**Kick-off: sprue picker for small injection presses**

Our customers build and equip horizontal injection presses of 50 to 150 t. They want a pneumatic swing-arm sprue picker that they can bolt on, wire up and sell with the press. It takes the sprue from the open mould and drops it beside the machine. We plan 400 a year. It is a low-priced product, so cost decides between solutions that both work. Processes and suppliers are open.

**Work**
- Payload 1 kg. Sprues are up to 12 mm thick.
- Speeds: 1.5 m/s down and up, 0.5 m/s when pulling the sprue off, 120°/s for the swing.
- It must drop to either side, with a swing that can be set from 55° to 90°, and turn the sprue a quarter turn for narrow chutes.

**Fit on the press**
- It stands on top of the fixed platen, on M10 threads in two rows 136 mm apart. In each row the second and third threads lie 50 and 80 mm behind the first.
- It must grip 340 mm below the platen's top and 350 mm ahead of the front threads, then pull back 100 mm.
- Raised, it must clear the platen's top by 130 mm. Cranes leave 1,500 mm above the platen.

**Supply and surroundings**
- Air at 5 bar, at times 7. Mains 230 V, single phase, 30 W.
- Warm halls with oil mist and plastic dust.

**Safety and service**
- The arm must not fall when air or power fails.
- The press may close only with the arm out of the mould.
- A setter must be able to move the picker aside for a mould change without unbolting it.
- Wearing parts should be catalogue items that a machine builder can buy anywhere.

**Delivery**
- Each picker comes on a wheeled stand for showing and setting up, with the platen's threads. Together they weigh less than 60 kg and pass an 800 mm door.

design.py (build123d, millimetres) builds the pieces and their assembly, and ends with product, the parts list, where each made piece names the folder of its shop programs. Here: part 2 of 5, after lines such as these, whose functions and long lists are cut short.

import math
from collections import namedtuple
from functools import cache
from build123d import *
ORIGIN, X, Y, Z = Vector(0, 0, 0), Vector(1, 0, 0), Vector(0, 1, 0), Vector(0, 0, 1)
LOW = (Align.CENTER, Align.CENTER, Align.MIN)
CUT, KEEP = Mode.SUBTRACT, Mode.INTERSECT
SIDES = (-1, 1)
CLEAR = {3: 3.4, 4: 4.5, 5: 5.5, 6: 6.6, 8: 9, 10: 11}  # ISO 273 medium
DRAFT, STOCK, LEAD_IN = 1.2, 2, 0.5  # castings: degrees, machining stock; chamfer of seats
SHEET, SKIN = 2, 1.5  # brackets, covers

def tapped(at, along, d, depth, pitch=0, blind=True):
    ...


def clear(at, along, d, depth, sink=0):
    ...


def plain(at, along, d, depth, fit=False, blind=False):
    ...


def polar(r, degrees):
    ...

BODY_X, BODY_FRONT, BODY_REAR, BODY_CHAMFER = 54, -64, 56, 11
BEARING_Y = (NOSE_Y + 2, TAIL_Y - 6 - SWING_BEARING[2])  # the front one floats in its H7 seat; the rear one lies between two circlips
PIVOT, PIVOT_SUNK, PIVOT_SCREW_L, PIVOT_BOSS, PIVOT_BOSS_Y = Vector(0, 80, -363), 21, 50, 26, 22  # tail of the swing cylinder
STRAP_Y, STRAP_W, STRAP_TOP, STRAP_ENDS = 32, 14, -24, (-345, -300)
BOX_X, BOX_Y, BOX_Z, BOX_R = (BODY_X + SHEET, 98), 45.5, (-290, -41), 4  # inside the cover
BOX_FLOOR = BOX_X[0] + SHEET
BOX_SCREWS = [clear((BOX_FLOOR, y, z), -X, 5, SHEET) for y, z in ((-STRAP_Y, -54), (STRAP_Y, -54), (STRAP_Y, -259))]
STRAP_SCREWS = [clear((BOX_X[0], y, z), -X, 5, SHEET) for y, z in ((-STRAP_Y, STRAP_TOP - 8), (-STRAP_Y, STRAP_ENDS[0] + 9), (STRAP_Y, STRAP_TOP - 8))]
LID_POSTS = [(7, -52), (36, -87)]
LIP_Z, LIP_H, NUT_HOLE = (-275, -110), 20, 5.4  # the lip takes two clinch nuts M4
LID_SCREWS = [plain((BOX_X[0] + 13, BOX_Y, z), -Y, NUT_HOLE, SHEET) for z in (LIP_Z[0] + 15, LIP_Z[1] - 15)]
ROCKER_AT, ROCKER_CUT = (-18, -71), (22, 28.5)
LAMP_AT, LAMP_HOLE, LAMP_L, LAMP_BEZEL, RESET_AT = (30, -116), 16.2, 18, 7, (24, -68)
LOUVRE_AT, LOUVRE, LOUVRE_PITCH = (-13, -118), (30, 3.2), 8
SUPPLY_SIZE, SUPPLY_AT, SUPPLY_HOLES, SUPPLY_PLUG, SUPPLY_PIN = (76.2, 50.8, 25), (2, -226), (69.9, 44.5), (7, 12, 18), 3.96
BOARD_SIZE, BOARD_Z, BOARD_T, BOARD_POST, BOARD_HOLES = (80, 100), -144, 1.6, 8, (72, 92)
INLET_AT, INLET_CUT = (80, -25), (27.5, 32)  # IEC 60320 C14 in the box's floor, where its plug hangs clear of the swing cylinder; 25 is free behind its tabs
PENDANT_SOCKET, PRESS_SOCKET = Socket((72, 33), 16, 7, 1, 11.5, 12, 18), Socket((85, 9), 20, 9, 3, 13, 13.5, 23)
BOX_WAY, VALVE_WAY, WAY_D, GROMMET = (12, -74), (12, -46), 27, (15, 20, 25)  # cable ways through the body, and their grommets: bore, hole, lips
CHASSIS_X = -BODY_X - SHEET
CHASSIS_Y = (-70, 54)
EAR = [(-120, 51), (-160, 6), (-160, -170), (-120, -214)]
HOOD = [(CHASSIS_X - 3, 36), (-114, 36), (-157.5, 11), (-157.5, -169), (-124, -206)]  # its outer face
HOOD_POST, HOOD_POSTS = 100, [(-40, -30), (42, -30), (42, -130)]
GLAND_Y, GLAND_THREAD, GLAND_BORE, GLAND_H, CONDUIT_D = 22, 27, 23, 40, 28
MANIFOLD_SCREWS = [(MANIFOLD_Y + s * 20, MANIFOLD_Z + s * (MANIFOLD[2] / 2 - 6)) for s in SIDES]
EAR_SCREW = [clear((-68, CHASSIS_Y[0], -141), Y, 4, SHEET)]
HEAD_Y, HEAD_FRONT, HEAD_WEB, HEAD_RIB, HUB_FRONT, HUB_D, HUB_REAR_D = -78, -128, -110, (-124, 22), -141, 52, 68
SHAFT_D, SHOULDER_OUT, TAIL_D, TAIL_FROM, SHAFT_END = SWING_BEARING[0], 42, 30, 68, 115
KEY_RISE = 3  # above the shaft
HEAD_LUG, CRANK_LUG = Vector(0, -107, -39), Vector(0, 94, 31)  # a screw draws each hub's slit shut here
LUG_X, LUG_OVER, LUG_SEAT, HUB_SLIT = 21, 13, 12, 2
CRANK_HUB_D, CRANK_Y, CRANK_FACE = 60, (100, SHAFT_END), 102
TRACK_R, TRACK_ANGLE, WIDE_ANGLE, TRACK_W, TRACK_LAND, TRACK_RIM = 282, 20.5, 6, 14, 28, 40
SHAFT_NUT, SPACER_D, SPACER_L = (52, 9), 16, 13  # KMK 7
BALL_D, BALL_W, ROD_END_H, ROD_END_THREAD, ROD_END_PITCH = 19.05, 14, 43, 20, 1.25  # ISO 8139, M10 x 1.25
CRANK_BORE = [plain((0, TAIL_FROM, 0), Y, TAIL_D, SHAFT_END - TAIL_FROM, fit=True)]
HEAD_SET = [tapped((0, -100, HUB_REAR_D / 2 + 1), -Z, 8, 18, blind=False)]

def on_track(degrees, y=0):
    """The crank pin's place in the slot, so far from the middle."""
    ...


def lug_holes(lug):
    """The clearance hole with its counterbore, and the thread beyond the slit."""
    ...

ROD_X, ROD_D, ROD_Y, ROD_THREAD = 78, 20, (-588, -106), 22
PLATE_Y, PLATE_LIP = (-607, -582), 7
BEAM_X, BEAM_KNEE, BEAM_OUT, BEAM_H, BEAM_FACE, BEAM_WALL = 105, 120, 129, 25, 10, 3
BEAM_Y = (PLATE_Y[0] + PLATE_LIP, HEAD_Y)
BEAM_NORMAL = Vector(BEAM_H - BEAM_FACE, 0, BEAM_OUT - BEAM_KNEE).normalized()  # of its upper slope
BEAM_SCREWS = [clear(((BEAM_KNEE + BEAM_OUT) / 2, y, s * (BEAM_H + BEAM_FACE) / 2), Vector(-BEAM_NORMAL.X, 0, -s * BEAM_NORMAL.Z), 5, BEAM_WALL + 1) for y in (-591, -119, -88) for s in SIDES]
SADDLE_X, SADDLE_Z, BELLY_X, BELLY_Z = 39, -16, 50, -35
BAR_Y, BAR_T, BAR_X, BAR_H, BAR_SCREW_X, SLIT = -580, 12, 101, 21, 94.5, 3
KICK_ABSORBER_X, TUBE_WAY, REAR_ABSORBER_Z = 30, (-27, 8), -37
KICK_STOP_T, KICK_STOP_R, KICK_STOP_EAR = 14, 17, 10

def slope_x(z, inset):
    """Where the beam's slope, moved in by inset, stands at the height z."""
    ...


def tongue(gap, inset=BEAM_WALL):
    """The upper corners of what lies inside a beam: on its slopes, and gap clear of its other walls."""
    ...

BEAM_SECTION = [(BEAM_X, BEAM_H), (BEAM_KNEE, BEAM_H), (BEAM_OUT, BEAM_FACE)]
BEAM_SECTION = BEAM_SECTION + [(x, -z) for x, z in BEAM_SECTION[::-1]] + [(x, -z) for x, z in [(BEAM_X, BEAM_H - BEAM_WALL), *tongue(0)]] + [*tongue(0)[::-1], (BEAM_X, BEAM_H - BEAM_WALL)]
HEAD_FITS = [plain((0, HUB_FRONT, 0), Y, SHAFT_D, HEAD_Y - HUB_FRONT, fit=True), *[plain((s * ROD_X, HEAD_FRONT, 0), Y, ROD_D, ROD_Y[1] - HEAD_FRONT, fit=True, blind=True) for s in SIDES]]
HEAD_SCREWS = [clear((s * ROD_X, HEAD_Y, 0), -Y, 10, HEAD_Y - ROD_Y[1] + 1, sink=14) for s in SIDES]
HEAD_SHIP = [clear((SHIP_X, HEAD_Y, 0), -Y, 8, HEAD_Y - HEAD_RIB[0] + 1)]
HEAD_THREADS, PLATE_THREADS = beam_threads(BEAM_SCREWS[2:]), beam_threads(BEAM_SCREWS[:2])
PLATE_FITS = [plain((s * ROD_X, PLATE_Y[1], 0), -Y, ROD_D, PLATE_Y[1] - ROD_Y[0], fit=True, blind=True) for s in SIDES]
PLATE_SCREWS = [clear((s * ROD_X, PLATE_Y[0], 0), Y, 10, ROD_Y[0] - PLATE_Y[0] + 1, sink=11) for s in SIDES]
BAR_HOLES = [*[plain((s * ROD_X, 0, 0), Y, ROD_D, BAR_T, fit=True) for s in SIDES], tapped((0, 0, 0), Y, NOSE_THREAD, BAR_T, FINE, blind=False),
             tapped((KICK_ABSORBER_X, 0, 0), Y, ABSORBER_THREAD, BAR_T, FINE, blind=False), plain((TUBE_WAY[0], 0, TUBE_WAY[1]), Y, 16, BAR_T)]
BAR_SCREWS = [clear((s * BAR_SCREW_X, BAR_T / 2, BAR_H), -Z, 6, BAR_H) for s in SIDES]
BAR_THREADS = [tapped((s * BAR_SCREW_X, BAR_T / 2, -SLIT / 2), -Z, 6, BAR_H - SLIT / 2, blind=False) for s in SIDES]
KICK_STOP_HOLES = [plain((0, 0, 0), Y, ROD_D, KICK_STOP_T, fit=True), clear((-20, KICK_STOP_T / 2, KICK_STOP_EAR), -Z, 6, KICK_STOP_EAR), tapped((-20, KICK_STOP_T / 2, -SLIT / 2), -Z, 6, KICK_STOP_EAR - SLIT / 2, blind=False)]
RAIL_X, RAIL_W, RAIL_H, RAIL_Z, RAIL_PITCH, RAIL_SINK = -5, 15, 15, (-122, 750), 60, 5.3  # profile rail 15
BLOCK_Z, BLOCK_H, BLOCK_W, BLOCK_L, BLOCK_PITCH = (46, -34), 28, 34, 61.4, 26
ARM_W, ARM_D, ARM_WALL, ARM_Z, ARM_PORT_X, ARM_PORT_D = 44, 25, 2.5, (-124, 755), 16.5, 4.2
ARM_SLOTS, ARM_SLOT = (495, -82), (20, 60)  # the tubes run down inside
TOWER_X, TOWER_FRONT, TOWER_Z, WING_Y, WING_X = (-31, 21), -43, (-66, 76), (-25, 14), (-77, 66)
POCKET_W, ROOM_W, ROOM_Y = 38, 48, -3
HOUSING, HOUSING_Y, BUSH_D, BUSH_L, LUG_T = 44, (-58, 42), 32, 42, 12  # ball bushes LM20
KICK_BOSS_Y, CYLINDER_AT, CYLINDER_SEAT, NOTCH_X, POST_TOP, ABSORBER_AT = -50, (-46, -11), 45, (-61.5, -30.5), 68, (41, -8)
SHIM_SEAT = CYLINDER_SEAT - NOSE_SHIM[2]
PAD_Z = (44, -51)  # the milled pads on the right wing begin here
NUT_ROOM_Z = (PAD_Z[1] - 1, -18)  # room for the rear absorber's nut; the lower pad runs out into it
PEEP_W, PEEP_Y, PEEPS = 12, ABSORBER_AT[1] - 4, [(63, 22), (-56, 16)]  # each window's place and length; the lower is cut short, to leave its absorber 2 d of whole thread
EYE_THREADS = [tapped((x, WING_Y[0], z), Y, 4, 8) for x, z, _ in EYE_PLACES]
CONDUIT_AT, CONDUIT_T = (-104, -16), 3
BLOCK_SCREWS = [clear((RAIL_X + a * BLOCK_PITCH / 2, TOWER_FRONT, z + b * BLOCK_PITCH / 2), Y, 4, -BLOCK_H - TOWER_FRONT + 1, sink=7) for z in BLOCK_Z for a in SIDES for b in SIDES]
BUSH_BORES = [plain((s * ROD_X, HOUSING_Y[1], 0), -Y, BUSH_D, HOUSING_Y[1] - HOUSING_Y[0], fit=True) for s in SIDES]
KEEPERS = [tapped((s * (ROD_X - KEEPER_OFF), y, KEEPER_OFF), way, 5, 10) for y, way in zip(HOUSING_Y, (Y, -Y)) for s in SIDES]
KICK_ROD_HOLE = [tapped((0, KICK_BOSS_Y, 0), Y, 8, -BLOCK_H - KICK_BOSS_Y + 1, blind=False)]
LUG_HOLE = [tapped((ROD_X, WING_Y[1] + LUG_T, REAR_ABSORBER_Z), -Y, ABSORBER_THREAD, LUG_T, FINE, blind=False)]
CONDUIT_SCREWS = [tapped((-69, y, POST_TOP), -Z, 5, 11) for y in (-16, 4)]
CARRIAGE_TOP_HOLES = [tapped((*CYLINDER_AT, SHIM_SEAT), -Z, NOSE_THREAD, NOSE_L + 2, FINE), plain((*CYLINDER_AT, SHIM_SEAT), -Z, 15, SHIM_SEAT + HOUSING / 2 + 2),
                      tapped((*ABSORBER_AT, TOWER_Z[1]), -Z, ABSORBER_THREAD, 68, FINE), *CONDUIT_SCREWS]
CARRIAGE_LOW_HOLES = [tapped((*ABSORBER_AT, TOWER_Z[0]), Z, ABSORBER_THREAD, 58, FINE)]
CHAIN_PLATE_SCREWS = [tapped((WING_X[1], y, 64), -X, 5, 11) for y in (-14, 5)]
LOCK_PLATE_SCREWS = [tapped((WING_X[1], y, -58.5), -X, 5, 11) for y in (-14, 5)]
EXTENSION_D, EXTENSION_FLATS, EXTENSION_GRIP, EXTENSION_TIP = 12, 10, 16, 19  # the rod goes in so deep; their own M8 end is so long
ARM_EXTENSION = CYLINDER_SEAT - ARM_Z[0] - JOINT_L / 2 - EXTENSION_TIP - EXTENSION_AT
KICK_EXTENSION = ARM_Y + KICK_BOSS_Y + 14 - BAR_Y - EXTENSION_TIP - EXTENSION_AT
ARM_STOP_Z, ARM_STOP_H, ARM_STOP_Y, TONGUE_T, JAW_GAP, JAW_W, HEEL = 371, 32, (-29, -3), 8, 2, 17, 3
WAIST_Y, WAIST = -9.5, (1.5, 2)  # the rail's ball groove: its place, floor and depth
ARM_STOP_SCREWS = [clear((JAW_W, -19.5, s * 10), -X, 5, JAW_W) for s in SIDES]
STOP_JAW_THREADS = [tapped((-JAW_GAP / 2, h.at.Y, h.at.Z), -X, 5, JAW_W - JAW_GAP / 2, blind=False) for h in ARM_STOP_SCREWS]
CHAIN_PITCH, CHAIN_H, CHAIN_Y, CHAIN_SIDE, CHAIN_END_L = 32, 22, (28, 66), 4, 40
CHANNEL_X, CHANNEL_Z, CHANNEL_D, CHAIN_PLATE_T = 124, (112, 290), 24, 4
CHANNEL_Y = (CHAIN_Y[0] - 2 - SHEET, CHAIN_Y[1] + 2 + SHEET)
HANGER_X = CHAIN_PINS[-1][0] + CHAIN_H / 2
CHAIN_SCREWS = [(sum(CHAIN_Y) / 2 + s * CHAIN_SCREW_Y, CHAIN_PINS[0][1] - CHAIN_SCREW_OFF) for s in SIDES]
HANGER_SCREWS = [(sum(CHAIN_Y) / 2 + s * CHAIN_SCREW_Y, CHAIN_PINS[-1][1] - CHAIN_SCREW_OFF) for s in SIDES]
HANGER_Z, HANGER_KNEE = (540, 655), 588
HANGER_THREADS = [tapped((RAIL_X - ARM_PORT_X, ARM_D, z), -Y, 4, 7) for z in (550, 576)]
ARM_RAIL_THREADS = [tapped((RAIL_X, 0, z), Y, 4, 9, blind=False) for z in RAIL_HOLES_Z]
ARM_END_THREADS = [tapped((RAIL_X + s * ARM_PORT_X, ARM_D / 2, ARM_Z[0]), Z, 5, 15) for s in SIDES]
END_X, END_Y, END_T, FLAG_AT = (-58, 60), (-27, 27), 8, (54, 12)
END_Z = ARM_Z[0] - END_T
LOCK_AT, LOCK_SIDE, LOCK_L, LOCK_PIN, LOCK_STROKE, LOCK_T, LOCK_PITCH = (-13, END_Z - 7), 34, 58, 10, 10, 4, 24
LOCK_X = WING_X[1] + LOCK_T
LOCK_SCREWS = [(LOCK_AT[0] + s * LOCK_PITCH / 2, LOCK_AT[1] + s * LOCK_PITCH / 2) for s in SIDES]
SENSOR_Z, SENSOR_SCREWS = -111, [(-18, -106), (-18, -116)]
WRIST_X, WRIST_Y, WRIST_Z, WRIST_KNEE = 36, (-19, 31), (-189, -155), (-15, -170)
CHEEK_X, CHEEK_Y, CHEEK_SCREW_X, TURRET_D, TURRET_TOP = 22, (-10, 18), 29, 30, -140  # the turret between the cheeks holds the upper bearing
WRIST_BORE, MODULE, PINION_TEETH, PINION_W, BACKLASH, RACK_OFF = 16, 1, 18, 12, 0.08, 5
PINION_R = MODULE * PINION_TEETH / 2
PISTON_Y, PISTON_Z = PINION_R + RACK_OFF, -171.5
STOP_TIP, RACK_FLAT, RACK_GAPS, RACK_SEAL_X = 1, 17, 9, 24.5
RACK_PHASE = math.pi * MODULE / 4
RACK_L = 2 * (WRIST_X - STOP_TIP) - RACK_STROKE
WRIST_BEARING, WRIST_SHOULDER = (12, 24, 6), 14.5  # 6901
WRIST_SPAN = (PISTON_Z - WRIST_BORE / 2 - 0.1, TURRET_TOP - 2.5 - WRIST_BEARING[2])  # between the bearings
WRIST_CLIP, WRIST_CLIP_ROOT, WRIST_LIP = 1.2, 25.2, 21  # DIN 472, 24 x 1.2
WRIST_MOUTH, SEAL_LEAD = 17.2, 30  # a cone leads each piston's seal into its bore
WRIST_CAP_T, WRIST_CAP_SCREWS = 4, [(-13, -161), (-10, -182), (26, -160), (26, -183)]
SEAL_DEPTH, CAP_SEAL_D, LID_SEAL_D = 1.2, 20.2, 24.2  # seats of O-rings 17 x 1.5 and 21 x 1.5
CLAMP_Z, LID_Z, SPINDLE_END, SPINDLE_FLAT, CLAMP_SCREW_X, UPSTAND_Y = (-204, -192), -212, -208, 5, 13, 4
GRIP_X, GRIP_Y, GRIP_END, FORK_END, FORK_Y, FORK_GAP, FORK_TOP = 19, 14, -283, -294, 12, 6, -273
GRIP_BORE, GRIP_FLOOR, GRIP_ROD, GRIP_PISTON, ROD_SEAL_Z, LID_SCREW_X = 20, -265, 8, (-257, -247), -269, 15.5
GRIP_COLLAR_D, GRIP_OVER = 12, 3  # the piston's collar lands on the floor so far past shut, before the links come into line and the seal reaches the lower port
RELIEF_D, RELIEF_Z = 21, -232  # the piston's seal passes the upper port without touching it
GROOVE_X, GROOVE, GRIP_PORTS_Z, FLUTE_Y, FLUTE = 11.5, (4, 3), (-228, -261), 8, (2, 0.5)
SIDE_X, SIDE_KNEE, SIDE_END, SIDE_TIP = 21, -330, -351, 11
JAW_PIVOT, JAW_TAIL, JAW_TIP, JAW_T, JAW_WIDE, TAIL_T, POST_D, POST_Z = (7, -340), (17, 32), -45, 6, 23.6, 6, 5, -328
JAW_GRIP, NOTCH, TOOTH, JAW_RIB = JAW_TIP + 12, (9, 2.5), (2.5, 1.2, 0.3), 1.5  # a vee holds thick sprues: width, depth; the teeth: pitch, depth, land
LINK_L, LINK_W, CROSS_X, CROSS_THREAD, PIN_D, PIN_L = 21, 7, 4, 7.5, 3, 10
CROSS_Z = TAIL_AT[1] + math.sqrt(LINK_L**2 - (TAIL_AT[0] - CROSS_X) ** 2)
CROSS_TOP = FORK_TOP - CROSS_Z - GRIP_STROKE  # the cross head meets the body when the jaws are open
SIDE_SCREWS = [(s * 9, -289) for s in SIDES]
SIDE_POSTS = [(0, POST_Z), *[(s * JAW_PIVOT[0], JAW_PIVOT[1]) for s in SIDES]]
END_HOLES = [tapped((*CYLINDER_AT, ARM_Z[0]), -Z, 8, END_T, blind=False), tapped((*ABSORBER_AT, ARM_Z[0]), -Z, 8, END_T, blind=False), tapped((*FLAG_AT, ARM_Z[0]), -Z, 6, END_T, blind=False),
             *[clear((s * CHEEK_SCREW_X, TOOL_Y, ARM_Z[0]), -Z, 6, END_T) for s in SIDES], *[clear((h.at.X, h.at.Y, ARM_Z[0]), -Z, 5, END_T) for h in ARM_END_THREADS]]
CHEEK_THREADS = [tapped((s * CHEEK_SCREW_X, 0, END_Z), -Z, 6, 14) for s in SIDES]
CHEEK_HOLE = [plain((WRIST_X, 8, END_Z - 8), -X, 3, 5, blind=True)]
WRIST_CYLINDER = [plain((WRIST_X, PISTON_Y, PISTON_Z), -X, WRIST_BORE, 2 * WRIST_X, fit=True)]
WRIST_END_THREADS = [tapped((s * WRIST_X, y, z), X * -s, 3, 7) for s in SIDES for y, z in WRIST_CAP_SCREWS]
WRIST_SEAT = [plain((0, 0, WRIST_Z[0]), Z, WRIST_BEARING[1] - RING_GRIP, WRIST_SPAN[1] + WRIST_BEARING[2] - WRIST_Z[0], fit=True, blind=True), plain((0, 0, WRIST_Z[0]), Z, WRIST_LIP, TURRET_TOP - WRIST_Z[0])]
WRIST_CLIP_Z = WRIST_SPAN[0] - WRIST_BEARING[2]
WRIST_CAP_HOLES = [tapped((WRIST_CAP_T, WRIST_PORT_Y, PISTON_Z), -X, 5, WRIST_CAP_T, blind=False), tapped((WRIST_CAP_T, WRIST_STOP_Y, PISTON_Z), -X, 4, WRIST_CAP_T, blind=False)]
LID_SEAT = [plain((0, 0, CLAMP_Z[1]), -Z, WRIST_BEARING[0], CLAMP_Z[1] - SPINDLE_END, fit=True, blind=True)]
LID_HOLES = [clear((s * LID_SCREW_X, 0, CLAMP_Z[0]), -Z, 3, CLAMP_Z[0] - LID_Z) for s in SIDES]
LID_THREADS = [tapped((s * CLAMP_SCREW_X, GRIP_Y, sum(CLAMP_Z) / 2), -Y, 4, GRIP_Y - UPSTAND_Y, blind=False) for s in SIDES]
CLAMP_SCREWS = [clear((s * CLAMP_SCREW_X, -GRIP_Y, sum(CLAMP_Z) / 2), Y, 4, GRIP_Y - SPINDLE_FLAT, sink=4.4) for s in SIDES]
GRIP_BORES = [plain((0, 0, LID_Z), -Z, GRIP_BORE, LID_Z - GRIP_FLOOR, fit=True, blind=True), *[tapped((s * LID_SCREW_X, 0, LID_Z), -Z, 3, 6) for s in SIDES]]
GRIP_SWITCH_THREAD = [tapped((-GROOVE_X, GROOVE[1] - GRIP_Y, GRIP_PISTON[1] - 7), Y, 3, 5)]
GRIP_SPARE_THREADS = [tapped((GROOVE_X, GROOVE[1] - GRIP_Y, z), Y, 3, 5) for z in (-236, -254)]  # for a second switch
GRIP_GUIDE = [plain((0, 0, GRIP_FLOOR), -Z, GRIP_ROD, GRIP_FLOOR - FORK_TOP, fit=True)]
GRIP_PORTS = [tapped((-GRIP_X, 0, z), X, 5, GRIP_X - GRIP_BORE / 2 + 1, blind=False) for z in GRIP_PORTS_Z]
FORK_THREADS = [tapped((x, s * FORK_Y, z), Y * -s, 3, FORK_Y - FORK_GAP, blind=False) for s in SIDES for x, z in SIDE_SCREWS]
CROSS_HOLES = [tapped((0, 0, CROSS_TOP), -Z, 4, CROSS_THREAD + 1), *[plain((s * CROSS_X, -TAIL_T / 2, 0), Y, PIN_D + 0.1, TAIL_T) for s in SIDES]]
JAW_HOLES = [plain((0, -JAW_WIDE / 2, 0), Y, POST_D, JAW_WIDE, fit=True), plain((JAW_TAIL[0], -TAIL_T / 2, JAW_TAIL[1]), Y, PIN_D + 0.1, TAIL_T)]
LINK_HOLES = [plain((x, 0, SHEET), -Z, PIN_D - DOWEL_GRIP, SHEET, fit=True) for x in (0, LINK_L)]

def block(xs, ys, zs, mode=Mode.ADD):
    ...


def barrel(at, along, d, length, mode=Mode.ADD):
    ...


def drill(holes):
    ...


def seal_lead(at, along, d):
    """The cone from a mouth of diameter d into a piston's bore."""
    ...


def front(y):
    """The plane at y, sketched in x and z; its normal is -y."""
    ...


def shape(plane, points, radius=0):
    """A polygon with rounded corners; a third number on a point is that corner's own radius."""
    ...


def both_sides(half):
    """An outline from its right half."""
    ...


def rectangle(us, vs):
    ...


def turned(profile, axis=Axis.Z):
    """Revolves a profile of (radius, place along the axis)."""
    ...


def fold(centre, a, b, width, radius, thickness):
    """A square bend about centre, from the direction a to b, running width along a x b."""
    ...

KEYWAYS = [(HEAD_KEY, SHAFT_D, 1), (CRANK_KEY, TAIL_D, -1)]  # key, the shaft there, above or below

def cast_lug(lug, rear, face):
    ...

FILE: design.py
def slit_hub(lug, keyway, span):
    """The slit through a hub's lug with its screw, and the keyway opposite."""
    (width, *_), d, s = keyway
    block((-width / 2, width / 2), span, (0, s * (d / 2 + KEY_RISE + 0.3)), CUT)
    block((-HUB_SLIT / 2, HUB_SLIT / 2), span, (0, 2 * lug.Z), CUT)
    drill(lug_holes(lug))


def head_end(gap, inset):
    upper = tongue(gap, inset)
    return both_sides(upper + [(x, -z) for x, z in upper[::-1]])


def head_pattern():
    """Parted at its rear face."""
    rear = HEAD_Y + STOCK
    with BuildPart() as pattern:
        extrude(shape(front(rear), head_end(1, BEAM_WALL - STOCK - 1)), amount=rear - HEAD_FRONT + STOCK, taper=DRAFT)
        for s in SIDES:  # the web steps back between hub and rod bosses
            extrude(shape(Plane.XY, [(s * 14, HEAD_WEB), (s * 56, HEAD_WEB), (s * 62, HEAD_FRONT - 4, 0), (s * 14, HEAD_FRONT - 4, 0)], 4), amount=30, both=True, mode=CUT)
        rib = shape(front(HEAD_WEB + 1), rectangle((-ROD_X, ROD_X), (-HEAD_RIB[1] / 2, HEAD_RIB[1] / 2)))
        extrude(rib, amount=HEAD_WEB + 1 - HEAD_RIB[0], taper=5)
        cast_lug(HEAD_LUG, rear, HEAD_RIB[0])
        hub = [(0, rear), (HUB_REAR_D / 2, rear), (HUB_REAR_D / 2 - 1, HEAD_WEB, 5), (HUB_D / 2 + 1, HEAD_WEB - 6, 5), (HUB_D / 2, HUB_FRONT - STOCK), (0, HUB_FRONT - STOCK)]
        turned(hub, Axis.Y)
    return pattern.part


def make_swing_head():
    with BuildPart() as head:
        add(head_pattern())
        block((-200, 200), (HUB_FRONT, HEAD_Y), (-60, 60), KEEP)
        for s in SIDES:
            block((s * 50, s * 200), (HEAD_FRONT, HEAD_FRONT - 10), (-50, 50), CUT)
            for t in SIDES:  # the slopes that the beams lie on
                split(bisect_by=Plane((s * slope_x(0, BEAM_WALL), 0, 0), z_dir=(-s * BEAM_NORMAL.X, 0, -t * BEAM_NORMAL.Z)))
        slit_hub(HEAD_LUG, KEYWAYS[0], (HUB_FRONT, HEAD_Y))
        drill(HEAD_FITS + HEAD_SCREWS + HEAD_SHIP + HEAD_SET + HEAD_THREADS)
    return head.part


def crank_track(y, width):
    with BuildSketch(front(y)) as track:
        with BuildLine(mode=Mode.PRIVATE) as middle:
            CenterArc((0, PIVOT.Z), TRACK_R, 90 - TRACK_ANGLE, 2 * TRACK_ANGLE)
        SlotArc(middle.edge(), width)
    return track.sketch


def crank_pattern():
    """Parted at its rear face: a hub, two spokes and the rim that holds the slot."""
    rear, hub, rim = CRANK_Y[1] + STOCK, CRANK_HUB_D / 2, on_track(0).Z + TRACK_RIM / 2
    with BuildPart() as pattern:
        extrude(crank_track(rear, TRACK_RIM), amount=rear - CRANK_Y[0], dir=-Y, taper=DRAFT)
        extrude(shape(front(rear), both_sides([(hub - 1, 0), (36, -42, 60), (68, -74)])), amount=rear - CRANK_Y[0], taper=DRAFT)
        extrude(shape(front(CRANK_Y[0]), both_sides([(20, -hub - 1), (43, rim - 1)]), 4), amount=-4, taper=10, mode=CUT)
        extrude(shape(front(CRANK_Y[0]), both_sides([(16, -hub - 5), (33, rim + 2)]), 4), amount=CRANK_Y[0] - rear, taper=3, mode=CUT)
        with Locations(front(rear)):
            Cone(hub, hub - 1.2, rear - TAIL_FROM + STOCK, align=LOW)
        cast_lug(CRANK_LUG, rear, TAIL_FROM + 8)
    return pattern.part


def make_swing_crank():
    with BuildPart() as crank:
        add(crank_pattern())
        block((-150, 150), (TAIL_FROM, CRANK_Y[1]), (-150, 50), KEEP)
        extrude(crank_track(CRANK_FACE, TRACK_LAND), amount=CRANK_FACE - CRANK_Y[0], dir=-Y, mode=CUT)
        extrude(crank_track(CRANK_FACE, TRACK_W), amount=CRANK_Y[1] - CRANK_FACE, dir=Y, mode=CUT)
        slit_hub(CRANK_LUG, KEYWAYS[1], (TAIL_FROM, CRANK_Y[1]))
        drill(CRANK_BORE)
    return crank.part


# Outside, bore, length
PIVOT_SPACER, BUSH_SPACER = (SPACER_D, 10.2, SPACER_L), (BUSH_D - 0.2, 25, HOUSING_Y[1] - HOUSING_Y[0] - 2 * BUSH_L)
BEARING_SPACER = (SHOULDER_OUT - 0.2, 36, BEARING_Y[0] - HEAD_Y)
BALL_SEAT, SPIGOT_L = CRANK_FACE - PIVOT.Y - BALL_W / 2, 10


def crank_bush_profile():
    """From the crank's face: the spigot runs in the slot, the collar is clamped on its land, the nose carries the rod end's ball."""
    spigot, collar, nose = TRACK_W / 2 - 0.05, TRACK_LAND / 2 - 2, SPACER_D / 2
    return [(0, -SPIGOT_L), (spigot - LEAD_IN, -SPIGOT_L), (spigot, LEAD_IN - SPIGOT_L), (spigot, 0), (collar, 0), (collar, 5), (nose, 5), (nose, BALL_SEAT - 1), (nose - 1, BALL_SEAT), (0, BALL_SEAT)]


def make_crank_bush():
    with BuildPart() as bush:
        turned(crank_bush_profile())
        Hole(PIVOT_SPACER[1] / 2)
    return bush.part


def bar_profile(d, length, edge):
    r = d / 2
    return [(0, 0), (r - edge, 0), (r, edge), (r, length - edge), (r - edge, length), (0, length)]


def sleeve(outside, bore, length):
    with BuildPart() as ring:
        turned(bar_profile(outside, length, LEAD_IN))
        Hole(bore / 2)
    return ring.part


def make_pivot_spacer():
    return sleeve(*PIVOT_SPACER)


def make_bearing_spacer():
    return sleeve(*BEARING_SPACER)


def make_bush_spacer():
    return sleeve(*BUSH_SPACER)


# ---- Kick frame
ROD_L = ROD_Y[1] - ROD_Y[0]
ROD_PROFILE = bar_profile(ROD_D - 0.02, ROD_L, 1)  # g6
ROD_HOLES = [tapped((0, 0, 0), Z, 10, ROD_THREAD), tapped((0, 0, ROD_L), -Z, 10, ROD_THREAD)]


def make_guide_rod():
    with BuildPart() as rod:
        turned(ROD_PROFILE)
        drill(ROD_HOLES)
    return rod.part


def make_beam():
    with BuildPart() as beam:
        extrude(shape(front(BEAM_Y[0]), BEAM_SECTION), amount=BEAM_Y[1] - BEAM_Y[0], dir=Y)
        drill(BEAM_SCREWS)
    return beam.part


def plate_outline(y, corners):
    """The saddle leaves room for the kick cylinder and its absorber."""
    h = corners[0][1]
    half = [(0, SADDLE_Z, 0), (SADDLE_X, SADDLE_Z, 18), (SADDLE_X, h, 6), *[(x, z, 2) for x, z in corners], *[(x, -z, 2) for x, z in corners[::-1]], (BELLY_X, -BEAM_H, 20), (BELLY_X - 24, BELLY_Z, 30), (0, BELLY_Z, 0)]
    if h < BEAM_H:
        half[7:7] = [(BELLY_X + 30, -h, 20), (BELLY_X + 16, -BEAM_H, 20)]
    return shape(front(y), [p for p in both_sides(half) if p[0]])


def make_end_plate():
    with BuildPart() as plate:
        extrude(plate_outline(PLATE_Y[0], BEAM_SECTION[1:3]), amount=PLATE_LIP, dir=Y)
        extrude(plate_outline(BEAM_Y[0], tongue(0.5)), amount=PLATE_Y[1] - BEAM_Y[0], dir=Y)
        drill(PLATE_FITS + PLATE_SCREWS + PLATE_THREADS)
    return plate.part


def bar_outline():
    return shape(front(0), rectangle((-BAR_X, BAR_X), (-BAR_H, BAR_H)), 1)


def make_cylinder_bar():
    """Clamped on the guide rods, it sets where the kick begins."""
    with BuildPart() as bar:
        extrude(bar_outline(), amount=BAR_T, dir=Y)
        for s in SIDES:
            block((s * ROD_X, s * BAR_X), (0, BAR_T), (-SLIT / 2, SLIT / 2), CUT)
        drill(BAR_HOLES + BAR_SCREWS + BAR_THREADS)
    return bar.part


def kick_stop_blank():
    with BuildPart() as blank:
        with BuildSketch(front(0)):
            Circle(KICK_STOP_R)
            Polygon((-12, -12), (-10, REAR_ABSORBER_Z), (10, REAR_ABSORBER_Z), (12, -12), align=None)
            with Locations((0, REAR_ABSORBER_Z)):
                Circle(10)
            with Locations((-14, 0)):
                RectangleRounded(26, 2 * KICK_STOP_EAR, 1.5)
            Circle(ROD_D / 2 - 0.75, mode=CUT)
            Polygon(*rectangle((-40, 0), (-SLIT / 2, SLIT / 2)), align=None, mode=CUT)
        extrude(amount=KICK_STOP_T, dir=Y)
    return blank.part


def make_kick_stop():
    with BuildPart() as stop:
        add(kick_stop_blank())
        drill(KICK_STOP_HOLES)
    return stop.part


def carriage_pattern():
    """Parted at the rear face of its wings."""
    part, (low, top), half = WING_Y[1], TOWER_Z, HOUSING / 2
    low, top, right = low - STOCK - 1, top + STOCK + 1, WING_X[1] + STOCK + 1
    nut = [(right, NUT_ROOM_Z[0], 2), (ROD_X - 15, NUT_ROOM_Z[0], 2), (ROD_X - 15, NUT_ROOM_Z[1], 2), (right, NUT_ROOM_Z[1], 2)]
    wings = [(right, low), *nut, (right, top), (NOTCH_X[1] - 3, top), (NOTCH_X[1] - 3, SHIM_SEAT + 3), (NOTCH_X[0] + 3, SHIM_SEAT + 3), (NOTCH_X[0] + 3, POST_TOP + 3), (WING_X[0], POST_TOP + 3),
             (WING_X[0], -half), (-38, -half), (-38, low)]
    tower = [(-38, WING_Y[0] + 2), (TOWER_X[0] + 1, TOWER_FRONT, 4), (TOWER_X[1] - 1, TOWER_FRONT, 4), (28, WING_Y[0] + 2)]
    with BuildPart() as nose:
        extrude(shape(Plane.XY.offset(low), tower), amount=top - low)
        extrude(shape(front(part), wings, 3), amount=part - TOWER_FRONT + 1, taper=DRAFT, mode=KEEP)
    with BuildPart() as pattern:
        extrude(shape(front(part), wings, 3), amount=part - WING_Y[0], taper=DRAFT)
        add(nose.part)
        for s in SIDES:
            housing = shape(front(part), rectangle((s * ROD_X - half - 0.5, s * ROD_X + half + 0.5), (-half - 0.5, half + 0.5)), 5)
            extrude(housing, amount=part - HOUSING_Y[0] + STOCK, taper=DRAFT)
            extrude(housing, amount=part - HOUSING_Y[1] - STOCK, taper=DRAFT)
        extrude(shape(front(part), [(ROD_X - 13, -half + 2, 0), (ROD_X - 13, REAR_ABSORBER_Z - 13), (ROD_X + 13, REAR_ABSORBER_Z - 13), (ROD_X + 13, -half + 2, 0)], 10), amount=-LUG_T, taper=DRAFT)
        extrude(shape(front(WING_Y[0] + 1), rectangle((-14, KICK_ABSORBER_X + 14), (-14, 14)), 13), amount=WING_Y[0] + 1 - KICK_BOSS_Y + STOCK, taper=3)
    return pattern.part

def carriage_core():
    """The channel that the arm runs in."""
    room, pocket = ROOM_W / 2, POCKET_W / 2 - STOCK
    channel = both_sides([(pocket - 1, STOCK - BLOCK_H), (pocket, ROOM_Y), (room, ROOM_Y, 1), (room + 0.7, WING_Y[1], 0), (room, WING_Y[1] + 12, 3)])
    with BuildPart() as core:
        extrude(shape(Plane.XY.shift_origin((RAIL_X, 0, 0)), channel, 2), amount=105, both=True)
    return core.part


def make_carriage():
    with BuildPart() as carriage:
        add(carriage_pattern())
        add(carriage_core(), mode=CUT)
        block((-120, 120), HOUSING_Y, TOWER_Z, KEEP)
        block((-20, 50), (KICK_BOSS_Y, KICK_BOSS_Y - 5), (-20, 20), CUT)
        block((RAIL_X - POCKET_W / 2, RAIL_X + POCKET_W / 2), (-BLOCK_H, 20), (-80, 80), CUT)  # the blocks' seat
        block(NOTCH_X, (-50, 20), (SHIM_SEAT, 80), CUT)
        block((NOTCH_X[1], RAIL_X), (ROOM_Y, 20), (SHIM_SEAT, 80), CUT)
        block((-90, NOTCH_X[0]), (-50, 20), (POST_TOP, 80), CUT)
        for z, end in zip(PAD_Z, (80, -80)):
            block((WING_X[1], 75), (-30, WING_Y[1]), (z, end), CUT)
        with BuildSketch(front(PEEP_Y)):  # windows show how far the absorbers are screwed in
            for z, length in PEEPS:
                with Locations((ABSORBER_AT[0], z)):
                    RectangleRounded(PEEP_W, length, 4.5)
        extrude(amount=20, mode=CUT)
        drill(BLOCK_SCREWS + BUSH_BORES + KEEPERS + KICK_ROD_HOLE + LUG_HOLE + CARRIAGE_TOP_HOLES + CARRIAGE_LOW_HOLES + CHAIN_PLATE_SCREWS + LOCK_PLATE_SCREWS + EYE_THREADS)
    return carriage.part


# ---- Arm
def arm_section():
    """Outline and hollow of the extrusion, about the rail's middle."""
    x, w = ARM_W / 2, ARM_WALL
    ribs = [p for y in (9, 13, 17, 21) for p in ((x, y - 0.9), (x - 0.6, y), (x, y + 0.9))]
    outline = both_sides([(x - 1, 0), (x, 1), *ribs, (x, ARM_D - 1), (x - 1, ARM_D)])
    hollow = both_sides([(4, 7), (5, 6), (5, w), (x - w, w), (x - w, 8), (13.5, 8), (12, 9.5), (12, ARM_D - w - 1.5), (10.5, ARM_D - w)])
    return outline, hollow


def make_arm_profile():
    outline, hollow = arm_section()
    with BuildPart() as arm:
        with BuildSketch(Plane.XY.offset(ARM_Z[0])):
            with Locations((RAIL_X, 0)):
                Polygon(*outline, align=None)
                Polygon(*hollow, align=None, mode=CUT)
            with Locations(*[(h.at.X, h.at.Y) for h in ARM_END_THREADS]):
                Circle(ARM_PORT_D / 2, mode=CUT)
        extrude(amount=ARM_Z[1] - ARM_Z[0])
        with BuildSketch(front(ARM_D)):
            with Locations(*[(RAIL_X, z) for z in ARM_SLOTS]):
                SlotOverall(ARM_SLOT[1], ARM_SLOT[0], rotation=90)
        extrude(amount=ARM_WALL + 1, mode=CUT)
        drill(ARM_RAIL_THREADS + HANGER_THREADS + ARM_END_THREADS)
    return arm.part


def rail_jaw(side):
    """A jaw of the arm stop, about the rail's middle; its nose lies in the rail's groove, and its heel on the other jaw's, so that the screws lever it shut."""
    flank, (floor, depth) = RAIL_W / 2, WAIST
    points = [(JAW_GAP / 2, ARM_STOP_Y[0] + HEEL + 1), (0, ARM_STOP_Y[0] + HEEL), (0, ARM_STOP_Y[0]), (JAW_W, ARM_STOP_Y[0], 2), (JAW_W, ARM_STOP_Y[1], 2), (flank, ARM_STOP_Y[1], 0.5), (flank, WAIST_Y + floor), (flank - depth + 0.6, WAIST_Y + floor / 2),
              (flank - depth + 0.6, WAIST_Y - floor / 2), (flank, WAIST_Y - floor), (flank, -RAIL_H - 0.3), (JAW_GAP / 2, -RAIL_H - 0.3)]
    extrude(shape(Plane.XY, [(side * p[0], *p[1:]) for p in points]), amount=ARM_STOP_H / 2, both=True)


def arm_stop_blank():
    x, y = ABSORBER_AT[0] - RAIL_X, ABSORBER_AT[1]
    with BuildPart() as blank:
        rail_jaw(1)
        tongue_plan = [(JAW_W - 3, ARM_STOP_Y[0] + 1), (x + 10, ARM_STOP_Y[0] + 1, 17), (x + 10, y + 10, 9), (x - 10, y + 10, 9), (x - 10, ARM_STOP_Y[1] - 6, 1), (JAW_W - 3, ARM_STOP_Y[1] - 6)]
        extrude(shape(Plane.XY, tongue_plan), amount=TONGUE_T / 2, both=True)
    return blank.part


def make_arm_stop():
    with BuildPart() as stop:
        add(arm_stop_blank())
        drill(ARM_STOP_SCREWS)
    return stop.part


def stop_jaw_blank():
    with BuildPart() as blank:
        rail_jaw(-1)
    return blank.part


def make_stop_jaw():
    with BuildPart() as jaw:
        add(stop_jaw_blank())
        drill(STOP_JAW_THREADS)
    return jaw.part


EXTENSION_HOLE = [tapped((0, 0, 0), Z, 8, EXTENSION_GRIP)]


def rod_extension(length):
    """Screwed onto the end of a stock cylinder's rod."""
    r, end = EXTENSION_D / 2, length + EXTENSION_TIP
    with BuildPart() as bar:
        turned([(0, 0), (r - LEAD_IN, 0), (r, LEAD_IN), (r, length - LEAD_IN), (r - LEAD_IN, length), (4, length), (4, end - 0.8), (3.2, end), (0, end)])
        for s in SIDES:  # spanner flats
            block((s * EXTENSION_FLATS / 2, s * EXTENSION_D), (-r, r), (length - 7, length + 1), CUT)
        drill(EXTENSION_HOLE)
    return bar.part


def make_arm_extension():
    return rod_extension(ARM_EXTENSION)


def make_kick_extension():
    return rod_extension(KICK_EXTENSION)


def make_arm_end_plate():
    with BuildPart() as plate:
        extrude(shape(Plane.XY.offset(END_Z), [(END_X[0], END_Y[0]), (END_X[1] - 6, END_Y[0]), (END_X[1], END_Y[0] + 6), (END_X[1], END_Y[1]), (-30, END_Y[1]), (END_X[0], 2)], 4), amount=END_T)
        drill(END_HOLES)
    return plate.part


SENSOR_THREADS = [tapped((LOCK_X, y, z), -X, 3, LOCK_T, blind=False) for y, z in SENSOR_SCREWS]


def make_lock_bracket():
    y, z = LOCK_AT
    half = LOCK_SIDE / 2 + 1
    with BuildPart() as bracket:
        extrude(shape(Plane.YZ.offset(WING_X[1]), [(y - half, z - half), (y + half, z - half), (26, -122), (26, -96), (13, -70), (13, PAD_Z[1] - 1), (y - half + 6, PAD_Z[1] - 1), (y - half, -66)], 3), amount=LOCK_T)
        drill([plain((LOCK_X, *LOCK_AT), -X, LOCK_PIN + 1, LOCK_T), plain((LOCK_X, FLAG_AT[1], SENSOR_Z), -X, 14, LOCK_T), *SENSOR_THREADS])
        drill([clear((LOCK_X, h.at.Y, h.at.Z), -X, 5, LOCK_T) for h in LOCK_PLATE_SCREWS] + [clear((LOCK_X, *p), -X, 4, LOCK_T) for p in LOCK_SCREWS])
    return bracket.part


def make_conduit_bracket():
    x, y = CONDUIT_AT
    top = POST_TOP + CONDUIT_T
    with BuildPart() as bracket:
        extrude(shape(Plane.XY.offset(POST_TOP), [(x - 23, y - 23, 8), (-84, y - 23), (NOTCH_X[0] - 1, WING_Y[0]), (NOTCH_X[0] - 1, 12), (x - 23, 12, 8)], 2), amount=CONDUIT_T)
        drill([plain((x, y, top), -Z, GLAND_THREAD + 0.5, CONDUIT_T), *[clear((h.at.X, h.at.Y, top), -Z, 5, CONDUIT_T) for h in CONDUIT_SCREWS]])
    return bracket.part


CHAIN_PLATE_HOLES = [plain((WING_X[1] + 18, CHANNEL_Y[0] + 4 + 6 * k, CHANNEL_Z[0]), -Z, 3, CHAIN_PLATE_T) for k in range(4)]


def make_chain_plate():
    t, x, shelf = CHAIN_PLATE_T, WING_X[1], CHANNEL_Z[0]
    y0, y1, knee = CHANNEL_Y[0] - 2, CHANNEL_Y[1] + 2, shelf - 2 * t
    with BuildPart() as plate:
        extrude(shape(Plane.YZ.offset(x), [(WING_Y[0], 52, 3), (20, 52, 10), (y1, 82, 10), (y1, knee), (y0, knee), (y0, knee - 4, 1), (y0 - 4, knee - 4, 1), (y0 - 4, knee + 4, 2), (WING_Y[0], knee + 4, 26)]), amount=t)
        fold((x + 2 * t, y0, knee), -X, Z, y1 - y0, t, t)
        block((x + 2 * t, CHANNEL_X + 2), (y0, y1), (shelf - t, shelf))
        drill([plain((CHANNEL_X - 16, sum(CHAIN_Y) / 2, shelf), -Z, 22, t), *[clear((x + t, h.at.Y, h.at.Z), -X, 5, t) for h in CHAIN_PLATE_SCREWS], *CHAIN_PLATE_HOLES])
    return plate.part


def make_chain_channel():
    t, (y0, y1), (z0, z1) = SHEET, CHANNEL_Y, CHANNEL_Z
    knee, edge = CHANNEL_X - 2 * t, CHANNEL_X - CHANNEL_D
    with BuildPart() as channel:
        block((CHANNEL_X - t, CHANNEL_X), (y0 + 2 * t, y1 - 2 * t), CHANNEL_Z)
        fold((knee, y0 + 2 * t, z0), -Y, X, z1 - z0, t, t)
        fold((knee, y1 - 2 * t, z0), X, Y, z1 - z0, t, t)
        for y in (y0, y1 - t):
            extrude(shape(front(y), [(knee, z0), (knee, z1), (knee - 6, z1, 2), (edge, z1 - 34, 8), (edge, z0)]), amount=t, dir=Y)
        y, z = sum(CHAIN_Y) / 2, CHAIN_SCREWS[0][1]
        with BuildSketch(Plane.YZ.offset(CHANNEL_X)):
            with Locations((y, z)):
                SlotOverall(29, CLEAR[4])
            with Locations((y - 12, z + 13)):
                Circle(CLEAR[4] / 2)
        extrude(amount=-t, mode=CUT)
    return channel.part


def make_chain_hanger():
    t, (z0, z1), y = SHEET, HANGER_Z, ARM_D + 2 * SHEET
    with BuildPart() as hanger:
        extrude(shape(Plane.YZ.offset(HANGER_X), [(y, z0), (y + 8, z0, 2), (CHAIN_Y[1], HANGER_KNEE, 4), (CHAIN_Y[1], z1, 3), (y, z1)]), amount=t)
        fold((HANGER_X - t, y, z0), -Y, X, HANGER_KNEE - z0, t, t)
        extrude(shape(front(ARM_D), [(HANGER_X - t, z0), (HANGER_X - t, HANGER_KNEE), (RAIL_X - ARM_W / 2, HANGER_KNEE, 3), (RAIL_X - ARM_W / 2, z0, 3)]), amount=t, dir=Y)
        drill([clear((h.at.X, ARM_D + t, h.at.Z), -Y, 4, t) for h in HANGER_THREADS] + [clear((HANGER_X + t, *p), -X, 4, t) for p in HANGER_SCREWS])
        extrude(shape(Plane.YZ.offset(HANGER_X), [(40, 622), (56, 622), (56, 640), (53, 640), (53, 625), (40, 625)], 1), amount=t, mode=CUT)
    return hanger.part


# ---- Wrist
def wrist_section(x):
    (y0, y1), (z0, z1) = WRIST_Y, WRIST_Z
    return shape(Plane.YZ.offset(x), [(y0, z1, 0), (y0, WRIST_KNEE[1]), (WRIST_KNEE[0], z0), (y1, z0), (y1, z1)], 1)


def make_wrist_housing():
    with BuildPart() as housing:
        extrude(wrist_section(-WRIST_X), amount=2 * WRIST_X)
        for s in SIDES:
            block((s * CHEEK_X, s * WRIST_X), CHEEK_Y, (WRIST_Z[1], END_Z))
            barrel((s * WRIST_X, PISTON_Y, PISTON_Z), X * -s, CAP_SEAL_D, SEAL_DEPTH, CUT)
            seal_lead((s * (WRIST_X - SEAL_DEPTH), PISTON_Y, PISTON_Z), X * -s, WRIST_MOUTH)
        barrel(Z * WRIST_Z[1], Z, TURRET_D, TURRET_TOP - WRIST_Z[1])
        barrel((0, 0, WRIST_CLIP_Z), -Z, WRIST_CLIP_ROOT, WRIST_CLIP + 0.1, CUT)
        drill(WRIST_CYLINDER + WRIST_SEAT + CHEEK_THREADS + CHEEK_HOLE + WRIST_END_THREADS)
    return housing.part


def make_wrist_cap():
    with BuildPart() as cap:
        extrude(wrist_section(0), amount=WRIST_CAP_T)
        drill(WRIST_CAP_HOLES + [clear((WRIST_CAP_T, y, z), -X, 3, WRIST_CAP_T) for y, z in WRIST_CAP_SCREWS])
    return cap.part


def piston_groove(r, middle, cord):
    """A radial seat that squeezes an O-ring by a sixth."""
    root, half = r - 0.82 * cord, 0.67 * cord
    return [(r - 0.04, middle - half), (root, middle - half), (root, middle + half), (r - 0.04, middle + half)]


def rack_profile():
    r, end = WRIST_BORE / 2, RACK_L / 2
    return [(0, -end), (r - 0.54, -end), (r - 0.04, 0.5 - end), *piston_groove(r, -RACK_SEAL_X, 2), *piston_groove(r, RACK_SEAL_X, 2), (r - 0.04, end - 0.5), (r - 0.54, end), (0, end)]


def make_rack_piston():
    """Along z, with its teeth toward +x."""
    lean, gap = math.tan(math.radians(20)), math.pi * MODULE / 4 + BACKLASH / 2
    with BuildPart() as rack:
        turned(rack_profile())
        block((RACK_OFF + MODULE, WRIST_BORE), (-WRIST_BORE, WRIST_BORE), (-RACK_FLAT, RACK_FLAT), CUT)
        with BuildSketch(Plane.XZ):
            with Locations((RACK_OFF, RACK_PHASE)):
                with GridLocations(1, math.pi * MODULE, 1, RACK_GAPS):
                    Polygon(*[(x * MODULE, s * (gap + x * MODULE * lean)) for x, s in ((-1.25, 1), (-1.25, -1), (1.1, -1), (1.1, 1))], align=None)
        extrude(amount=WRIST_BORE, both=True, mode=CUT)
    return rack.part


def spindle_profile():
    r, shoulder, tip = WRIST_BEARING[0] / 2, WRIST_SHOULDER / 2, PINION_R + MODULE
    (low, high), top = WRIST_SPAN, TURRET_TOP + 1
    return [(0, SPINDLE_END), (r - 0.52, SPINDLE_END), (r - 0.02, SPINDLE_END + 0.5), (r - 0.02, WRIST_Z[0] + 1), (r + 0.005, WRIST_Z[0] + 2), (r + 0.005, low), (shoulder, low), (shoulder, PISTON_Z - PINION_W / 2),
            (tip, PISTON_Z - PINION_W / 2), (tip, PISTON_Z + PINION_W / 2), (shoulder, PISTON_Z + PINION_W / 2), (shoulder, high), (r + 0.005, high), (r + 0.005, top - 0.5), (r - 0.5, top), (0, top)]


def tooth_gap():
    """One gap of the involute pinion, about the x axis."""
    base, root = PINION_R * math.cos(math.radians(20)), PINION_R - 1.25 * MODULE
    involute = lambda r: math.degrees(math.tan(a := math.acos(min(base / r, 1))) - a)
    half = lambda r: 90 / PINION_TEETH + math.degrees(BACKLASH / 2 / PINION_R) + involute(r) - involute(PINION_R)
    radii = [base + k * (PINION_R + 1.2 * MODULE - base) / 5 for k in range(6)]
    with BuildSketch() as gap:
        with BuildLine():
            for s in SIDES:
                Spline(*[polar(r, s * half(r)) for r in radii])
                Line(polar(root, s * half(base)), polar(base, s * half(base)))
            for r in (root, radii[-1]):
                Line(polar(r, -half(r)), polar(r, half(r)))
        make_face()
    return gap.sketch


def make_wrist_spindle():
    with BuildPart() as spindle:
        turned(spindle_profile())
        with BuildSketch(Plane.XY.offset(PISTON_Z)):
            with PolarLocations(0, PINION_TEETH, 180 / PINION_TEETH):
                add(tooth_gap())
        extrude(amount=PINION_W / 2, both=True, mode=CUT)
        block((-10, 10), (-SPINDLE_FLAT, -10), (CLAMP_Z[0] - 0.1, CLAMP_Z[1] + 0.1), CUT)
    return spindle.part


# ---- Gripper
def grip_plan(z):
    return shape(Plane.XY.offset(z), rectangle((-GRIP_X, GRIP_X), (-GRIP_Y, GRIP_Y)), 1)


def make_gripper_lid():
    with BuildPart() as lid:
        extrude(grip_plan(LID_Z), amount=CLAMP_Z[1] - LID_Z)
        block((-GRIP_X, GRIP_X), (-GRIP_Y, UPSTAND_Y), CLAMP_Z, CUT)
        drill(LID_SEAT + LID_HOLES + LID_THREADS)
    return lid.part


def make_clamp_bar():
    with BuildPart() as bar:
        extrude(shape(front(-GRIP_Y), rectangle((-GRIP_X, GRIP_X), CLAMP_Z), 1), amount=GRIP_Y - SPINDLE_FLAT, dir=Y)
        drill(CLAMP_SCREWS)
    return bar.part


def make_gripper_body():
    with BuildPart() as body:
        extrude(grip_plan(FORK_END), amount=LID_Z - FORK_END)
        block((-GRIP_X, GRIP_X), (-FORK_GAP, FORK_GAP), (FORK_END, FORK_TOP), CUT)
        for s in SIDES:
            block((-GRIP_X, GRIP_X), (s * FORK_Y, s * GRIP_Y), (FORK_END, GRIP_END), CUT)
            block((s * GROOVE_X - GROOVE[0] / 2, s * GROOVE_X + GROOVE[0] / 2), (-GRIP_Y, GROOVE[1] - GRIP_Y), (FORK_END, LID_Z), CUT)  # sensor grooves
            for y in (-FLUTE_Y, FLUTE_Y):
                block((s * GRIP_X, s * (GRIP_X - FLUTE[1])), (y - FLUTE[0] / 2, y + FLUTE[0] / 2), (FORK_END, LID_Z), CUT)
        barrel((0, 0, LID_Z), -Z, LID_SEAL_D, SEAL_DEPTH, CUT)
        barrel((0, 0, LID_Z), -Z, RELIEF_D, LID_Z - RELIEF_Z, CUT)
        seal_lead((0, 0, RELIEF_Z), -Z, RELIEF_D)
        barrel((0, 0, ROD_SEAL_Z - 1), Z, GRIP_ROD + 2.5, 2, CUT)
        drill(GRIP_BORES + GRIP_GUIDE + GRIP_PORTS + FORK_THREADS + GRIP_SWITCH_THREAD + GRIP_SPARE_THREADS)
    return body.part


def grip_piston_profile():
    r, rod, (z0, z1), foot = GRIP_BORE / 2, GRIP_ROD / 2 - 0.025, GRIP_PISTON, CROSS_Z + CROSS_TOP
    collar, stop = GRIP_COLLAR_D / 2, GRIP_FLOOR + GRIP_OVER
    return [(0, foot - CROSS_THREAD), (1.5, foot - CROSS_THREAD), (2, foot - CROSS_THREAD + 0.5), (2, foot - 1.2), (1.5, foot - 1.2), (1.5, foot), (rod - 0.5, foot), (rod, foot + 1),
            (rod, stop), (collar - 0.5, stop), (collar, stop + 0.5), (collar, z0), (r - 0.54, z0), (r - 0.04, z0 + 0.5), *piston_groove(r, z0 + 3.5, 2), (r - 0.04, z1 - 0.5), (r - 0.54, z1), (0, z1)]


MAGNET = (10, 3)  # works the reed switch


def make_gripper_piston():
    with BuildPart() as piston:
        turned(grip_piston_profile())
        barrel((0, 0, GRIP_PISTON[1]), -Z, MAGNET[0] + 0.1, MAGNET[1], CUT)
    return piston.part


def make_cross_head():
    with BuildPart() as head:
        extrude(shape(front(0), both_sides([(CROSS_X + LINK_W / 2, -LINK_W / 2, 3), (CROSS_X + LINK_W / 2, CROSS_TOP, 1)])), amount=TAIL_T / 2, both=True)
        drill(CROSS_HOLES)
    return head.part


def make_toggle_link():
    with BuildPart() as link:
        with BuildSketch():
            with Locations((LINK_L / 2, 0)):
                SlotCenterToCenter(LINK_L, LINK_W)
        extrude(amount=SHEET)
        drill(LINK_HOLES)
    return link.part


def jaw_blank():
    """About its pivot, with the serrated face toward -x."""
    face, tail = -JAW_PIVOT[0], Vector(*JAW_TAIL)
    across = tail.normalized().cross(Z)
    (pitch, depth, land), reach = TOOTH, NOTCH[0] / 2
    gaps = [(JAW_GRIP - reach - pitch * k, pitch, depth) for k in (2.5, 1.5, 0.5)] + [(JAW_GRIP, *NOTCH)] + [(JAW_GRIP + reach + pitch * k, pitch, depth) for k in (0.5, 1.5, 2.5, 3.5)]
    teeth = [p for z, wide, deep in gaps for p in ((face, z - (wide - land) / 2), (face + deep, z), (face, z + (wide - land) / 2))][1:]
    with BuildPart() as blank:
        extrude(shape(front(0), [(face, JAW_TIP), *teeth, (face, -17), (-4.5, -10), (-4.5, 0), (5, 0), (face + JAW_T, -17, 10), (face + JAW_T, JAW_TIP, 2.5)]), amount=JAW_WIDE / 2, both=True)
        back = face + JAW_T + JAW_RIB
        extrude(shape(front(0), [(face + 4, JAW_TIP + 1), (face + 4, 0), (5, 0), (back, -17, 10), (back, JAW_TIP + 1, 2.5)]), amount=TAIL_T / 2, both=True)
        barrel((0, -JAW_WIDE / 2, 0), Y, 11, JAW_WIDE)
        with BuildSketch(front(0)):
            SlotCenterPoint(tail / 2, tail, LINK_W)
            Polygon(across * 5.2, tail * 0.95 + across * (LINK_W / 2), tail * 0.95 - across * (LINK_W / 2), across * -5.2, align=None)
        extrude(amount=TAIL_T / 2, both=True)
    return blank.part


def make_jaw():
    with BuildPart() as jaw:
        add(jaw_blank())
        drill(JAW_HOLES)
    return jaw.part


def make_side_plate():
    half = [(SIDE_X, GRIP_END - 0.2, 2), (SIDE_X, SIDE_KNEE, 10), (SIDE_TIP, SIDE_END, 5)]
    with BuildPart() as plate:
        extrude(shape(front(FORK_Y), both_sides(half)), amount=SHEET, dir=Y)
        drill([plain((x, FORK_Y, z), Y, 3.2, SHEET) for x, z in SIDE_SCREWS + SIDE_POSTS])
        drill([plain((s * 15, FORK_Y, z), Y, 3.2, SHEET) for s in SIDES for z in (-303, -317)])  # for a nipper or a suction cup
    return plate.part


POST_PROFILE, POST_HOLES = bar_profile(POST_D - 0.05, 2 * FORK_Y, 0.2), [tapped((0, 0, 0), Z, 3, 6), tapped((0, 0, 2 * FORK_Y), -Z, 3, 6)]


def make_jaw_post():
    with BuildPart() as post:
        turned(POST_PROFILE)
        drill(POST_HOLES)
    return post.part


# ---- Control box and valve housing
def box_strap(y, end):
    with BuildPart() as strap:
        extrude(shape(Plane.YZ.offset(BODY_X), rectangle((y - STRAP_W / 2, y + STRAP_W / 2), (end, STRAP_TOP)), 3), amount=SHEET)
        drill([clear((BOX_X[0], y, h.at.Z), -X, 5, SHEET) for h in BOX_SCREWS + STRAP_SCREWS if h.at.Y == y])
        drill([plain((BOX_X[0], *p), -X, 8, SHEET) for p in LID_POSTS if abs(p[0] - y) < STRAP_W / 2])  # room for screw heads
        if end < BOX_Z[0] - 40:
            with BuildSketch(Plane.YZ.offset(BODY_X)):
                with Locations((y, end + 32)):
                    SlotOverall(26, CLEAR[5], rotation=90)
            extrude(amount=SHEET, mode=CUT)
    return strap.part


def make_front_strap():
    return box_strap(-STRAP_Y, STRAP_ENDS[0])


def make_rear_strap():
    return box_strap(STRAP_Y, STRAP_ENDS[1])


BOARD_POSTS = [(a * BOARD_HOLES[0] / 2, BOARD_Z + b * BOARD_HOLES[1] / 2) for a in SIDES for b in SIDES]
SUPPLY_POSTS = [(SUPPLY_AT[0] + a * SUPPLY_HOLES[0] / 2, SUPPLY_AT[1] + b * SUPPLY_HOLES[1] / 2) for a in SIDES for b in SIDES]
CLINCH_HOLE = 4.2
CHASSIS_EARTH = [plain((BOX_FLOOR, *p), -X, 4, SHEET) for p in ((-2, -264), (30, -68))]  # the inlet's earth has the first stud to itself; the cover's bond starts at the second
COVER_EARTH = [plain((90, BOX_Y, -170), Y, 4, SKIN)]
TAG_T, LOCK_WASHER = 0.8, (4.1, 7.6, 0.9)  # on each stud: one ring terminal, a spring washer to DIN 127 B and the nut
CLINCH_HOLES = [plain((BOX_FLOOR, *p), -X, CLINCH_HOLE, SHEET) for p in BOARD_POSTS + SUPPLY_POSTS]

def make_box_chassis():
    t, x, y, (z0, z1) = SHEET, BOX_X[0], BOX_Y - 0.5, BOX_Z
    with BuildPart() as chassis:
        block((x, x + t), (-y, y), (z0 + 2 * t, z1 - 2 * t))
        fold((x + 2 * t, -y, z1 - 2 * t), -X, Z, 2 * y, t, t)
        fold((x + 2 * t, -y, z0 + 2 * t), -Z, -X, 2 * y, t, t)
        for z in (z0, z1 - t):
            extrude(shape(Plane.XY.offset(z), [(x + 2 * t, -y), (BOX_X[1] - 0.5, -y, BOX_R), (BOX_X[1] - 0.5, y, BOX_R), (x + 2 * t, y)]), amount=t)
        block((x, x + t), (BOX_Y - 2 * t, BOX_Y), LIP_Z, CUT)
        for z in (LIP_Z[0] - t, LIP_Z[1]):  # reliefs
            block((x, x + t), (BOX_Y - 3 * t, BOX_Y), (z, z + t), CUT)
        fold((x + 2 * t, BOX_Y - 2 * t, LIP_Z[0]), Y, -X, LIP_Z[1] - LIP_Z[0], t, t)
        block((x + 2 * t, x + LIP_H), (BOX_Y - t, BOX_Y), LIP_Z)
        drill(BOX_SCREWS + LID_SCREWS + [clear((BOX_FLOOR, *p), -X, 3, t) for p in LID_POSTS] + CLINCH_HOLES)
        drill([plain((BOX_FLOOR, *BOX_WAY), -X, GROMMET[1], t), *CHASSIS_EARTH, *[plain((*s.at, z0), Z, s.d + 0.2, t) for s in (PENDANT_SOCKET, PRESS_SOCKET)]])
        with BuildSketch(Plane.XY.offset(z0)):
            with Locations(INLET_AT):
                RectangleRounded(*INLET_CUT, 1)
        extrude(amount=t, mode=CUT)
    return chassis.part


def make_box_cover():
    t, r, x, (z0, z1) = SKIN, BOX_R, BOX_X[1], BOX_Z
    with BuildPart() as cover:
        block((x, x + t), (r - BOX_Y, BOX_Y - r), BOX_Z)
        fold((x - r, r - BOX_Y, z0), -Y, X, z1 - z0, r, t)
        fold((x - r, BOX_Y - r, z0), X, Y, z1 - z0, r, t)
        for s in SIDES:
            block((BOX_X[0], x - r), (s * BOX_Y, s * (BOX_Y + t)), BOX_Z)
        with BuildSketch(Plane.YZ.offset(x)):
            with Locations(ROCKER_AT):
                Rectangle(*ROCKER_CUT)
            with Locations(LAMP_AT):
                Circle(LAMP_HOLE / 2)
            with Locations(RESET_AT, *LID_POSTS):
                Circle(CLEAR[3] / 2)
            with Locations(LOUVRE_AT):  # the buzzer sounds through these
                with GridLocations(1, LOUVRE_PITCH, 1, 5):
                    SlotOverall(*LOUVRE)
                with GridLocations(37, 37, 2, 2):
                    Circle(1)
        extrude(amount=t, mode=CUT)
        drill([clear(h.at + Y * t, -Y, 4, t) for h in LID_SCREWS] + COVER_EARTH)
    return cover.part


def make_control_board():
    with BuildPart() as board:
        with BuildSketch():
            RectangleRounded(*BOARD_SIZE, 2)
            with GridLocations(*BOARD_HOLES, 2, 2):
                Circle(1.6, mode=CUT)
        extrude(amount=BOARD_T)
    return board.part


def make_valve_chassis():
    t, (y0, y1), z0, z1 = SHEET, CHASSIS_Y, EAR[-1][1], HOOD[0][1]
    knee = CHASSIS_X - t
    with BuildPart() as chassis:
        block((CHASSIS_X, -BODY_X), (y0 + 2 * t, y1 - 2 * t), (z0, z1))
        fold((knee, y0 + 2 * t, z0), -Y, X, z1 - z0, t, t)
        fold((knee, y1 - 2 * t, z0), X, Y, z1 - z0, t, t)
        for y in (y0, y1 - t):  # the ears stand above the back
            extrude(shape(front(y), [(knee, EAR[0][1], 8), *EAR, (knee, z0, 0)], 4), amount=t, dir=Y)
        drill([plain((CHASSIS_X, *VALVE_WAY), X, GROMMET[1], t), *[clear((CHASSIS_X, *p), X, d, t) for d, places in ((6, HOOD_POSTS), (4, MANIFOLD_SCREWS)) for p in places]])
        drill(EAR_SCREW)
    return chassis.part


HOOD_SLOPE = Vector(HOOD[1][0] - HOOD[2][0], 0, HOOD[1][1] - HOOD[2][1]).normalized()
GLAND_UP = Vector(-HOOD_SLOPE.Z, 0, HOOD_SLOPE.X)
GLAND_AT = Vector((HOOD[1][0] + HOOD[2][0]) / 2, GLAND_Y, (HOOD[1][1] + HOOD[2][1]) / 2)
